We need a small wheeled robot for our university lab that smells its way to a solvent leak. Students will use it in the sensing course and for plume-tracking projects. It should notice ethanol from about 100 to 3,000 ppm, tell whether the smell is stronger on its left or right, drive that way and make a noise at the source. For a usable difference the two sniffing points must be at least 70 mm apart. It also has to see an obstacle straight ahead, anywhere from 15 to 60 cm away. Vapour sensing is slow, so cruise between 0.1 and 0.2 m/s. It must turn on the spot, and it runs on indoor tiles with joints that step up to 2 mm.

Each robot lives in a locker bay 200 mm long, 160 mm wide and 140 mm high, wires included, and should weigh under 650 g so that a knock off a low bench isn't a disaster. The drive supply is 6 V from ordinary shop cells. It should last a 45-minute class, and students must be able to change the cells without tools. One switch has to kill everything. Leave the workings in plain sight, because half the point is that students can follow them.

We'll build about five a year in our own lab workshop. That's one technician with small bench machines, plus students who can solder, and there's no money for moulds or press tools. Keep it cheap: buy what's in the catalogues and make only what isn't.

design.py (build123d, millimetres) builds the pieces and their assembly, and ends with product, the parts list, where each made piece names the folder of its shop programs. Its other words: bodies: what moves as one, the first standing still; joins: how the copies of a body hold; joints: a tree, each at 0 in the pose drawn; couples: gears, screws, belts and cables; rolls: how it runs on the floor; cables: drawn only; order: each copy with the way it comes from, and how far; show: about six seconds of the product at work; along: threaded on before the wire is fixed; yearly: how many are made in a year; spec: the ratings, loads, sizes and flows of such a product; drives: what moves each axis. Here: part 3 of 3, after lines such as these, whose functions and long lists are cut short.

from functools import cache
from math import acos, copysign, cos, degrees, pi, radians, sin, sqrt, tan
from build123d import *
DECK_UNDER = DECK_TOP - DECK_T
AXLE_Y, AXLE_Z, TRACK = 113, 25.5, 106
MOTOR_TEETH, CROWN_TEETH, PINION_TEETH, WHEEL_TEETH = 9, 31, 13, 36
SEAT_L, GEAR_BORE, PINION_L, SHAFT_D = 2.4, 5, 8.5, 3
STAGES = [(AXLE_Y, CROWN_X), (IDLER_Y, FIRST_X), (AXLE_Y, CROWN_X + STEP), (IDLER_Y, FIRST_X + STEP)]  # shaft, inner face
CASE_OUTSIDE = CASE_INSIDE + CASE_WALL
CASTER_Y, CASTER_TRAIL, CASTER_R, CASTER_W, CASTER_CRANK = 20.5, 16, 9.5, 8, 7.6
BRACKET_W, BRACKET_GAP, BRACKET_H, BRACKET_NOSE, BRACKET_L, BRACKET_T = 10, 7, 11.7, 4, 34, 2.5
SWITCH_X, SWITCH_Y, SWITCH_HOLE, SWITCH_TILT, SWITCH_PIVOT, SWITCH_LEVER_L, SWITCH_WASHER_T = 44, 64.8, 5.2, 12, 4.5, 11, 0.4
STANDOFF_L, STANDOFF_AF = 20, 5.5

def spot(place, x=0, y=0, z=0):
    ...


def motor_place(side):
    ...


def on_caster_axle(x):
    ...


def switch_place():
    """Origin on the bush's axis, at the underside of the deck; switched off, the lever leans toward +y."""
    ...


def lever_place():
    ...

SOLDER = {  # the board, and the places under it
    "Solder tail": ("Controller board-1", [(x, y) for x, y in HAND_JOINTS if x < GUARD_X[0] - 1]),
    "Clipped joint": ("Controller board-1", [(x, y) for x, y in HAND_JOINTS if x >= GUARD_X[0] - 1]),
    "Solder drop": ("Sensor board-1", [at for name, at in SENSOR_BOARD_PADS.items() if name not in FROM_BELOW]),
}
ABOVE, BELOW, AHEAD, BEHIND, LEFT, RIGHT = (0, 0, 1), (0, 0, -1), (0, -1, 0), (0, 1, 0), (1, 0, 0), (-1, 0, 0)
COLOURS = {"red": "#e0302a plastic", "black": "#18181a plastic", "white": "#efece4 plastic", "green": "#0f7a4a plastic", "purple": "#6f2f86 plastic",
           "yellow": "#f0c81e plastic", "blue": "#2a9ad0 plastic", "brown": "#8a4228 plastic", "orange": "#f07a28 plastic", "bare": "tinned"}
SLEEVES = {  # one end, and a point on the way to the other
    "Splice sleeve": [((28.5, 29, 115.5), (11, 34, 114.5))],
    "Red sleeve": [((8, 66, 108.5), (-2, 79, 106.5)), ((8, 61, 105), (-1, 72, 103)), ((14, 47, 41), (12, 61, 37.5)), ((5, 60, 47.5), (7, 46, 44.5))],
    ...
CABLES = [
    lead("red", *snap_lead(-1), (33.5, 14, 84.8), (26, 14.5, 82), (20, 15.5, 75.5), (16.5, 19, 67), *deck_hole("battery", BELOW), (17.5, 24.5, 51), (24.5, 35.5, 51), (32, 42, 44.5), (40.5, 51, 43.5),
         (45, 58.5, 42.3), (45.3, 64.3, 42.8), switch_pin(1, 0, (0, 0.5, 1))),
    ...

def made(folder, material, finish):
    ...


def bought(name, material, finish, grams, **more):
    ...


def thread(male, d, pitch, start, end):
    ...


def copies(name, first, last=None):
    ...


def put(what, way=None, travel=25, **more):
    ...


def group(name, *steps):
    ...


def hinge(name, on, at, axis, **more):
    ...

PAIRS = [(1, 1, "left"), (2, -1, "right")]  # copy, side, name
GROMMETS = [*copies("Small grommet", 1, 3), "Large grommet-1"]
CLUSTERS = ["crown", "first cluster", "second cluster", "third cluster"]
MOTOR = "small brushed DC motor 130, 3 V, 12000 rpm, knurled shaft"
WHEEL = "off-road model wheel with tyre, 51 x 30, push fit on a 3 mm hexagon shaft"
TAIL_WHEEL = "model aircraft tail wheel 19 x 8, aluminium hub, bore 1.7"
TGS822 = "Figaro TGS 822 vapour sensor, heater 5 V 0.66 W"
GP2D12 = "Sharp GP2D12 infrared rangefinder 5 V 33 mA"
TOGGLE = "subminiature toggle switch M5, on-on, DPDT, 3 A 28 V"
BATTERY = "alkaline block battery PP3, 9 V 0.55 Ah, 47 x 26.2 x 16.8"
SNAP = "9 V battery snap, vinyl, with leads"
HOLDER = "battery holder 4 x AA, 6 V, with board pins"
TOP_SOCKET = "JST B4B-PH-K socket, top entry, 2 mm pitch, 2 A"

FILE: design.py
PIC, ADC, BUFFER = "PIC16F84A microcontroller in a DIP-18 socket", "MCP3008 converter in a DIP-16 socket", "74HC4050 hex buffer, the motor driver's input stage, in a DIP-16 socket"
BRASS, ACETAL, STEEL, ALUMINIUM = "brass C360", "acetal (POM)", "free-cutting steel 11SMnPb30", "aluminium 6061-T6"
YELLOW, CASE_GREY, BLACK = "#f2d516 plastic", "#4a4845 plastic", "#18181a plastic"
BOARD_PARTS = {
    "Controller board-1": [["Microcontroller socket-1", "Microcontroller-1", "Microcontroller legs-1"], ["Converter socket-1", "Converter-1", "Converter legs-1"], ["Logic regulator-1"],
                           ["Reset chip-1"], ["Lamp-1"], ["Lamp-2"], ["Resonator-1"], ["Bypass capacitor-1"], ["Bypass capacitor-2"], ["Signal socket-1"]],
    "Driver board-1": [["Motor driver socket-1", "Motor driver-1", "Motor driver legs-1"], ["Buzzer-1"], ["Bulk capacitor-1"], ["Motor socket-1"], ["Supply socket-1"], ["Command socket-1"]],
}

# The 3.3 V rail, less the bridge's 0.4 ohm and its 0.2 ohm shunt, leaves each motor 3 V at rated torque; the bridge chops a stalled one at 1 A
MOTOR_RPM, MOTOR_TORQUE, MOTOR_STALL, IDLE_AMPS, STALL_AMPS, LIMIT_AMPS = 12000, 0.0007, 0.0035, 0.15, 2.1, 1
RATIO = CROWN_TEETH / MOTOR_TEETH * (WHEEL_TEETH / PINION_TEETH) ** 4
EFFICIENCY = 0.9 ** 5  # five stages
RATED, SPEED = MOTOR_TORQUE * RATIO * EFFICIENCY, 6 * MOTOR_RPM / RATIO
PEAK = MOTOR_STALL * (LIMIT_AMPS - IDLE_AMPS) / (STALL_AMPS - IDLE_AMPS) * RATIO * EFFICIENCY


def cluster(k, stage):
    """The wheel and the pinion that turn as one."""
    return [f"Cluster wheel-{2 * stage - 2 + k}" if stage else f"Crown-{k}", f"Cluster pinion-{2 * stage + k}"]


def train(k, side, name):
    """One drive's couples, from the wheel back to the motor."""
    joints = [f"{name} {c}" for c in CLUSTERS] + [f"{name} wheel"]
    wheels = [cluster(k, stage)[0] for stage in (1, 2, 3)] + [f"Final gear-{k}"]
    spurs = [{"follows": joints[n], "drive": joints[n + 1], "ratio": -WHEEL_TEETH / PINION_TEETH, "between": [cluster(k, n)[1], wheels[n]]} for n in (3, 2, 1, 0)]
    return [*spurs, {"follows": f"{name} rotor", "drive": joints[0], "ratio": side * CROWN_TEETH / MOTOR_TEETH, "between": [f"Motor pinion-{k}", f"Crown-{k}"]}]


def gearbox_side(k, side, name):
    """The shell lies on its outside while its two shafts are stood in it and the gears are stacked on them; then it goes on the frame as one."""
    out, inboard = (side, 0, 0), (-side, 0, 0)
    stack = lambda n: [group(f"{name} {CLUSTERS[n]}", put(cluster(k, n)[0]), put(cluster(k, n)[1], out, 10)), put(f"@{name} {CLUSTERS[n]}", inboard, 30)]
    return [
        group(f"{name} half",
              put(f"{name.title()} shell-1"), put(f"Eyelet-{k}", out, 10), put(f"Motor pad-{k}", inboard, 10), put(f"Idler shaft-{k}", inboard, 30),
              group(f"{name} axle", put(f"Final gear-{k}"), put(f"Gear hub-{k}", out, 10), put(f"Output shaft-{k}", out, 35), put(f"Hub set screw-{k}", BELOW, 15)),
              put(f"@{name} axle", inboard, 55), *stack(3), *stack(2), *stack(1),
              group(f"{name} motor", put([f"Motor-{k}", f"Motor end cap-{k}", f"Motor terminals-{k}", f"Motor shaft-{k}"]), put(f"Motor pinion-{k}", AHEAD, 10), put(f"Motor capacitor-{k}", BEHIND, 10)),
              put(f"@{name} motor", inboard, 25), *stack(0), put(f"Idler spacer-{k}", inboard, 10)),
        put(f"Middle bush-{k}", out, 15), put(f"@{name} half", out, 20), put(copies("Case screw", 3 * k - 2, 3 * k), out, 25),
    ]


def solder(name):
    return copies(name, 1, len(SOLDER[name][1]))


def along_lever(length):
    return [round(c, 3) for c in lever_place().z_axis.direction * length]


def board_group(board, *more):
    return group(board[:-2].lower(), put(board), *[put(part, ABOVE, 15) for part in BOARD_PARTS[board]], *more)


product = {
    "name": "Odor sniffing wheeled robot",
    "yearly": 5,  # built by hand in a university laboratory
    "pieces": {
        "Deck": made("deck", ALUMINIUM, "aluminium"),
        "Front plate": made("front_plate", ALUMINIUM, "aluminium"),
        "Left plate": made("left_plate", ALUMINIUM, "aluminium"),
        "Right plate": made("right_plate", ALUMINIUM, "aluminium"),
        "Spacer": made("spacer", "pine", "#e6e4b0 paint"),
        "Pack clip": made("pack_clip", "PETG", BLACK),
        "Gearbox frame": made("gearbox_frame", "PETG", CASE_GREY),
        "Left shell": made("left_shell", "PETG", CASE_GREY),
        "Right shell": made("right_shell", "PETG", CASE_GREY),
        "Middle bush": made("middle_bush", BRASS, "brass"),
        "Eyelet": made("eyelet", BRASS, "brass"),
        "Idler shaft": made("idler_shaft", STEEL, "steel"),
        "Idler spacer": made("idler_spacer", BRASS, "brass"),
        "Motor pinion": made("motor_pinion", BRASS, "brass"),
        "Crown": made("crown", ACETAL, YELLOW),
        "Cluster pinion": made("cluster_pinion", BRASS, "brass"),
        "Cluster wheel": made("cluster_wheel", ACETAL, "#2443b8 plastic"),
        "Final gear": made("final_gear", ACETAL, YELLOW),
        "Gear hub": made("gear_hub", BRASS, "brass"),
        "Output shaft": made("output_shaft", STEEL, "steel"),
        "Caster bracket": made("caster_bracket", "PETG", BLACK),
        "Stem bush": made("stem_bush", BRASS, "brass"),
        "Caster wire": made("caster_wire", "spring steel", "steel"),
        "Stem collar": made("stem_collar", BRASS, "nickel"),
        "Axle collar": made("axle_collar", BRASS, "nickel"),
        "Sensor board": made("sensor_board", "FR4", "#c98a3c plastic"),
        "Controller board": made("controller_board", "FR4", "#2f6b3a plastic"),
        "Driver board": made("driver_board", "FR4", "#2f6b3a plastic"),

        "Wheel hub": bought(WHEEL, "PP", YELLOW, 7.9),
        "Tyre": bought(WHEEL, "rubber", "black rubber", 23),
        "Caster hub": bought(TAIL_WHEEL, "aluminium", "aluminium", 1.2),
        "Caster tyre": bought(TAIL_WHEEL, "rubber", "black rubber", 2),
        "Motor pad": bought("self-adhesive microcellular polyurethane foam 2 thick, cut to 10 x 12", "foam", BLACK, 0.08),
        "Motor": bought(MOTOR, "steel", "zinc steel", 14.5),
        "Motor end cap": bought(MOTOR, "nylon", "#e8e2c8 plastic", 1.2),
        "Motor terminals": bought(MOTOR, "brass", "tinned", 0.04),
        "Motor shaft": bought(MOTOR, "steel", "steel", 1),
        "Motor capacitor": bought("ceramic capacitor 100 nF 50 V, axial", "ceramic", "#d9a441 plastic", 0.1),
        "Vapour sensor": bought(TGS822, "nylon", "#f0641e plastic", 1.9),
        "Sensor gauze": bought(TGS822, "stainless steel", "stainless steel", 0.2),
        "Sensor pins": bought(TGS822, "nickel", "nickel", 0.5),
        "Rangefinder": bought(GP2D12, "ABS", "#26262a plastic", 2.6),
        "Rangefinder lenses": bought(GP2D12, "acrylic", "#050507 plastic", 0.2),
        "Rangefinder tab": bought(GP2D12, "phenolic laminate", "#c9a24a plastic", 0.5),
        "Rangefinder socket": bought(GP2D12, "nylon", "white plastic", 0.3),
        "Rangefinder plug": bought("JST PHR-3 plug, 2 mm pitch", "nylon", "white plastic", 0.2),
        "Power switch": bought(TOGGLE, "thermoset plastic", BLACK, 1),
        "Switch bush": bought(TOGGLE, "brass", "nickel", 1.4, threads=[thread(True, 5, 0.5, 0.5, 6)]),
        "Switch lever": bought(TOGGLE, "brass", "chrome", 0.3),
        "Switch cap": bought("soft cap for a 2 mm toggle lever", "TPE", "#e0301e plastic", 0.1),
        "Switch washer": bought("toothed lock washer 5.2 x 7.5 x 0.4", "steel", "nickel", 0.06),
        "Switch nut": bought("panel nut M5 x 0.5", "brass", "nickel", 0.3, threads=[thread(False, 5, 0.5, 0, 1.6)]),
        "Battery": bought(BATTERY, "steel case with cells", "#c9ab6e paint", 46),
        "Battery snap": bought(SNAP, "PVC", BLACK, 1.2),
        "Snap contacts": bought(SNAP, "brass", "nickel", 1),
        **{f"Battery {half}": bought("ultra-thin self-adhesive hook-and-loop fastener, 3M SJ3506 with SJ3507, 0.85 mated, cut to 18 x 25", "polyester", BLACK, 0.15) for half in ("hooks", "loops")},
        "Board guard": bought("self-adhesive polyester insulating film 0.2 thick, cut to 13 x 44", "PET", "clear", 0.16),
        **{name: bought("solder Sn99 Cu0.7, with the end of a leg or lead in it", "tin", "tinned", grams) for name, grams in zip(SOLDER, (0.007, 0.005, 0.04))},
        "Small grommet": bought("nylon grommet bush 4 x 5 x 3, flange 7 x 1.5", "nylon", BLACK, 0.05),
        "Large grommet": bought("nylon grommet bush 6 x 7 x 3, flange 9 x 1.5", "nylon", BLACK, 0.07),
        "Board tape": bought("double-sided mounting tape 11 x 4.4", "acrylic", BLACK, 0.05),
        "Cell holder": bought(HOLDER, "ABS", BLACK, 12),
        "Holder contacts": bought(HOLDER, "spring steel", "nickel", 3, flexible=True),  # only its four springs give, not its rivets and pins
        "Cell": {"bought": "CELL AA", "finish": "copper", "grams": 23},
        "Microcontroller": bought(PIC, "epoxy", "#2c2c30 plastic", 1),
        "Microcontroller legs": bought(PIC, "copper", "tinned", 0.2),
        "Microcontroller socket": bought(PIC, "PBT", BLACK, 0.9),
        "Converter": bought(ADC, "epoxy", "#2c2c30 plastic", 0.9),
        "Converter legs": bought(ADC, "copper", "tinned", 0.2),
        "Converter socket": bought(ADC, "PBT", BLACK, 0.8),
        "Motor driver": bought(BUFFER, "epoxy", "#2c2c30 plastic", 0.9),
        "Motor driver legs": bought(BUFFER, "copper", "tinned", 0.2),
        "Motor driver socket": bought(BUFFER, "PBT", BLACK, 0.8),
        "Logic regulator": bought("78L05 regulator 5 V 100 mA, TO-92", "epoxy", "#2c2c30 plastic", 0.2),
        "Reset chip": bought("MCP100-450 supply supervisor, TO-92", "epoxy", "#2c2c30 plastic", 0.2),
        "Lamp": bought("3 mm clear LED, 2 V 5 mA", "epoxy", "#e8e4da plastic", 0.1),
        "Resonator": bought("ceramic resonator 4 MHz", "ceramic", "#f08a3c plastic", 0.3),
        "Bypass capacitor": bought("ceramic capacitor 100 nF 50 V, radial", "ceramic", "#1e9be0 plastic", 0.1),
        "Signal socket": bought(TOP_SOCKET, "nylon", "#b4b8c0 plastic", 0.3),
        "Command socket": bought(TOP_SOCKET, "nylon", "white plastic", 0.3),
        "Supply socket": bought("JST S4B-XH-A socket, side entry, 2.5 mm pitch, 3 A", "nylon", BLACK, 0.6),
        "Motor socket": bought("JST S4B-PH-K socket, side entry, 2 mm pitch, 2 A", "nylon", "white plastic", 0.3),
        **{f"{what} plug": bought("JST PHR-4 plug, 2 mm pitch, 2 A", "nylon", "white plastic", 0.2) for what in ("Signal", "Command", "Motor")},
        "Supply plug": bought("JST XHP-4 plug, 2.5 mm pitch, 3 A", "nylon", BLACK, 0.4),
        "Buzzer": bought("piezo buzzer 17 mm, 5 V 10 mA", "ABS", BLACK, 2),
        "Bulk capacitor": bought("electrolytic capacitor 100 uF 10 V, axial", "aluminium", "#2a6fc0 plastic", 0.6),
        "Standoff": bought("hexagon standoff M3 x 20, female-female, 5.5 across flats, brass", "brass", "nickel", 3.5, threads=[thread(False, 3, 0.5, 0, 10), thread(False, 3, 0.5, STANDOFF_L, 10)]),
        "Post sleeve": bought("heat-shrink tube 9.5 mm", "polyolefin", "#e8434e plastic", 0.2),
        **{name: bought(f"heat-shrink tube {size} mm", "polyolefin", COLOURS[colour], 0.05, flexible=True)
           for name, size, colour in (("Splice sleeve", 6.4, "white"), ("Red sleeve", 4.8, "red"), ("Blue sleeve", 4.8, "blue"), ("Pin sleeve", 3.2, "blue"), ("White sleeve", 3.2, "white"))},
        "Plate screw": {"bought": "ISO10642 M3x8", "finish": "zinc steel"},
        "Clip screw": {"bought": "ISO10642 M3x8", "finish": "zinc steel"},
        "Rangefinder screw": {"bought": "ISO7380 M3x8", "finish": "zinc steel"},
        "Gearbox bolt": {"bought": "ISO4762 M3x30", "finish": "zinc steel"},
        "Bracket screw": {"bought": "ISO4762 M2.5x12", "finish": "zinc steel"},
        "Case screw": {"bought": "TAPPING 2.2x16"},
        # These five go in with a drop of medium thread locker, which is not listed as a join
        "Standoff screw": {"bought": "ISO10642 M3x8", "finish": "zinc steel"},
        "Board screw": {"bought": "ISO7045 M3x6"},
        "Hub set screw": {"bought": "ISO4026 M2x3"},
        "Stem set screw": {"bought": "ISO4026 M2x2", "finish": "blackened steel"},
        "Axle set screw": {"bought": "ISO4026 M1.6x2", "finish": "blackened steel"},

        "Plate nut": {"bought": "ISO4032 M3"},
        "Clip nut": {"bought": "ISO4032 M3"},
        "Rangefinder nut": {"bought": "ISO10511 M3"},
        "Gearbox nut": {"bought": "ISO4032 M3"},
        "Bracket nut": {"bought": "ISO10511 M2.5"},
        "Plate spring washer": {"bought": "DIN137 M3"},
        "Clip spring washer": {"bought": "DIN137 M3"},
        "Gearbox spring washer": {"bought": "DIN137 M3"},
        "Bracket washer": {"bought": "ISO7089 M2.5"},
        "Gearbox washer": {"bought": "ISO7089 M3"},
        "Axle washer": bought("plain washer 1.7 x 4 x 0.3", "steel", "zinc steel", 0.03),
    },
    "bodies": {
        "chassis": ["Deck-1"],
        **{f"{name} wheel": [f"{piece}-{k}" for piece in ("Output shaft", "Gear hub", "Hub set screw", "Final gear", "Wheel hub", "Tyre")] for k, _, name in PAIRS},
        **{f"{name} {title}": cluster(k, stage) for k, _, name in PAIRS for stage, title in enumerate(CLUSTERS)},
        **{f"{name} rotor": [f"Motor shaft-{k}", f"Motor pinion-{k}"] for k, _, name in PAIRS},
        "caster swivel": ["Caster wire-1", "Axle washer-1", "Axle collar-1", "Axle set screw-1", *copies("Stem collar", 1, 2), *copies("Stem set screw", 1, 2)],
        "caster wheel": ["Caster hub-1", "Caster tyre-1"],
        "power switch": ["Switch lever-1", "Switch cap-1"],
    },
    "joins": [
        *[[*cluster(k, stage), "press"] for k, _, _ in PAIRS for stage in range(4)],
        *[[f"{a}-{k}", f"{b}-{k}", how] for k, _, _ in PAIRS for a, b, how in (
            ("Motor pinion", "Motor shaft", "press"), ("Final gear", "Gear hub", "press"), ("Wheel hub", "Output shaft", "press"), ("Motor capacitor", "Motor terminals", "solder"))],
        ["Switch cap-1", "Switch lever-1", "press"],  # stretched on
        *[[f"{piece}-{k}", f"{name.title()} shell-1", how] for k, _, name in PAIRS for piece, how in (("Eyelet", "press"), ("Motor pad", "glue"))],
        *[[f"Vapour sensor-{k}", f"{name.title()} plate-1", "glue"] for k, _, name in PAIRS],
        *[[grommet, "Deck-1", "glue"] for grommet in GROMMETS], *[[bush, "Gearbox frame-1", "press"] for bush in copies("Middle bush", 1, 2)],
        ["Stem bush-1", "Caster bracket-1", "press"], ["Axle washer-1", "Caster wire-1", "solder"],
        *[[f"{what} plug-1", f"{what} socket-1", "press"] for what in ("Rangefinder", "Signal", "Command", "Supply", "Motor")],  # friction locks, which part by hand
        ["Snap contacts-1", "Battery-1", "press"],  # sprung studs, which part by hand
        ["Snap contacts-1", "Battery snap-1", "crimp"],  # riveted in, as sold
        ["Battery hooks-1", "Deck-1", "glue"], ["Battery loops-1", "Battery-1", "glue"],
        ["Cell holder-1", "Pack clip-1", "snap"], ["Board guard-1", "Controller board-1", "glue"],
        *[[joint, board, "solder"] for name, (board, _) in SOLDER.items() for joint in solder(name)],
        *[[tape, other, "glue"] for tape in copies("Board tape", 1, 3) for other in ("Driver board-1", "Cell holder-1")],
        ["Holder contacts-1", "Driver board-1", "solder"],
        *[[f"Post sleeve-{k}", f"Standoff-{k + 2}", "press"] for k in (1, 2, 3)],  # shrunk on
        *[[part[0], board, "solder"] for board, parts in BOARD_PARTS.items() for part in parts],
    ],

    "joints": [
        *[hinge(f"{name} wheel", "chassis", (side * CASE_OUTSIDE, AXLE_Y, AXLE_Z), LEFT) for _, side, name in PAIRS],
        *[hinge(f"{name} {title}", "chassis", (side * (x + PINION_L / 2), y, AXLE_Z), LEFT) for _, side, name in PAIRS for title, (y, x) in zip(CLUSTERS, STAGES)],
        *[hinge(f"{name} rotor", "chassis", spot(motor_place(side)), BEHIND) for _, side, name in PAIRS],
        hinge("caster swivel", "chassis", (0, CASTER_Y, DECK_UNDER - BRACKET_H), ABOVE),
        hinge("caster wheel", "caster swivel", spot(on_caster_axle(0)), LEFT),
        # Its own spring snaps the lever to either end
        hinge("power switch", "chassis", spot(lever_place()), switch_place().x_axis.direction, range=[0, 2 * SWITCH_TILT], holds_by=["Switch lever-1", "Switch bush-1"]),
    ],
    "couples": [couple for pair in PAIRS for couple in train(*pair)],
    "drives": [{"joint": f"{name} wheel", "by": [f"Motor-{k}", f"Motor shaft-{k}"], "rated": round(RATED, 3), "peak": round(PEAK, 2), "speed": round(SPEED), "brake": False} for k, _, name in PAIRS],
    "rolls": {"along": list(AHEAD), "wheels": [["left wheel", "Tyre-1"], ["right wheel", "Tyre-2"], ["caster wheel", "Caster tyre-1"]]},
    "cables": CABLES,
    "order": [
        put("Deck-1"), put(GROMMETS, BELOW),
        put(["Power switch-1", "Switch bush-1", "Switch lever-1"], path=[[0, 0, -6], along_lever(-20)]),
        *[put(f"Switch {part}-1", path=[[0, 0, 3], along_lever(20)]) for part in ("washer", "nut")], put("Switch cap-1", along_lever(1), 15),
        put("Front plate-1", BELOW), put(["Left plate-1", "Right plate-1"], BELOW),
        put(copies("Plate screw", 1, 6), ABOVE), put(copies("Plate spring washer", 1, 6), BELOW), put(copies("Plate nut", 1, 6), BELOW),
        put(["Rangefinder-1", "Rangefinder lenses-1", "Rangefinder tab-1", "Rangefinder socket-1"], AHEAD), put("Rangefinder plug-1", BELOW),
        put(copies("Rangefinder nut", 1, 2), BELOW), put(copies("Rangefinder screw", 1, 2), AHEAD),
        *[put([f"Vapour sensor-{k}", f"Sensor gauze-{k}", f"Sensor pins-{k}"], (side, -1, 0)) for k, side, _ in PAIRS],
        put(copies("Standoff screw", 1, 5), BELOW), put(copies("Standoff", 1, 5), ABOVE), put(copies("Post sleeve", 1, 3), ABOVE),
        group("caster",
              put("Caster wire-1"), put("Axle washer-1", LEFT),
              put(["Caster hub-1", "Caster tyre-1"], LEFT),
              put("Axle collar-1", LEFT), put("Axle set screw-1", tuple(on_caster_axle(0).x_axis.direction), 10),
              put("Stem collar-1", ABOVE), put("Stem set screw-1", AHEAD, 10),
              group("bracket", put("Caster bracket-1"), put("Stem bush-1", BELOW)), put("@bracket", ABOVE),
              put("Stem collar-2", ABOVE), put("Stem set screw-2", AHEAD, 10)),
        put("@caster", BELOW), put(copies("Bracket washer", 1, 2), BELOW, 15), put(copies("Bracket screw", 1, 2), BELOW, 15), put(copies("Bracket nut", 1, 2), ABOVE),
        put("Pack clip-1", ABOVE), put(copies("Clip screw", 1, 2), BELOW), put(copies("Clip spring washer", 1, 2), ABOVE), put(copies("Clip nut", 1, 2), ABOVE),
        group("gearbox", put("Gearbox frame-1"), *[step for pair in PAIRS for step in gearbox_side(*pair)]),
        put("Spacer-1", BELOW), put("@gearbox", BELOW),
        *[put(f"Gearbox {washer}-{k}", (side, 0, 0)) for k, side, _ in PAIRS for washer in ("washer", "spring washer")], put(copies("Gearbox bolt", 1, 2), BELOW, 35), put(copies("Gearbox nut", 1, 2), ABOVE),
        *[put([f"Wheel hub-{k}", f"Tyre-{k}"], (side, 0, 0)) for k, side, _ in PAIRS],  # each is pushed on by hand with the far shaft backed: the two bear end to end
        group("sensor board", put("Sensor board-1"), put(solder("Solder drop"), BELOW, 10)), put("@sensor board", ABOVE),
        board_group("Controller board-1", put(solder("Solder tail") + solder("Clipped joint"), BELOW, 10), put("Board guard-1", BELOW, 10)), put("@controller board", ABOVE),
        put(copies("Board screw", 1, 5), ABOVE), put("Signal plug-1", ABOVE, 15),
        put(["Battery hooks-1", "Battery loops-1"], LEFT, 30),
        group("battery", put("Battery-1"), put(["Battery snap-1", "Snap contacts-1"], AHEAD, 10)), put("@battery", LEFT, 35),  # slid in under the board just clear of the hooks, then pressed down
        group("pack", put(["Cell holder-1", "Holder contacts-1"]), put(copies("Board tape", 1, 3), ABOVE), board_group("Driver board-1"), put("@driver board", ABOVE), put(copies("Cell", 1, 4), BELOW)),
        put("@pack", ABOVE), put("Motor plug-1", BEHIND, 15), put("Supply plug-1", AHEAD, 8), put("Command plug-1", ABOVE, 15),
        put([copy for name, places in SLEEVES.items() for copy in copies(name, 1, len(places))], in_place="threaded"),  # each is slid on and shrunk as its leads are soldered
    ],
    "show": [
        {"move": {"power switch": 2 * SWITCH_TILT}, "seconds": 0.5},
        {"move": {"roll": 150}, "seconds": 1.8},
        {"move": {"roll": 100, "caster swivel": 180}, "seconds": 1.2},
        {"move": {"roll": 150, "caster swivel": 360}, "seconds": 1, "steady": True},
        {"move": {"roll": 270}, "seconds": 1.5, "steady": True},
    ],
    "spec": {"grams": 520, "volts": 6, "size": [136, 171, None]},
}
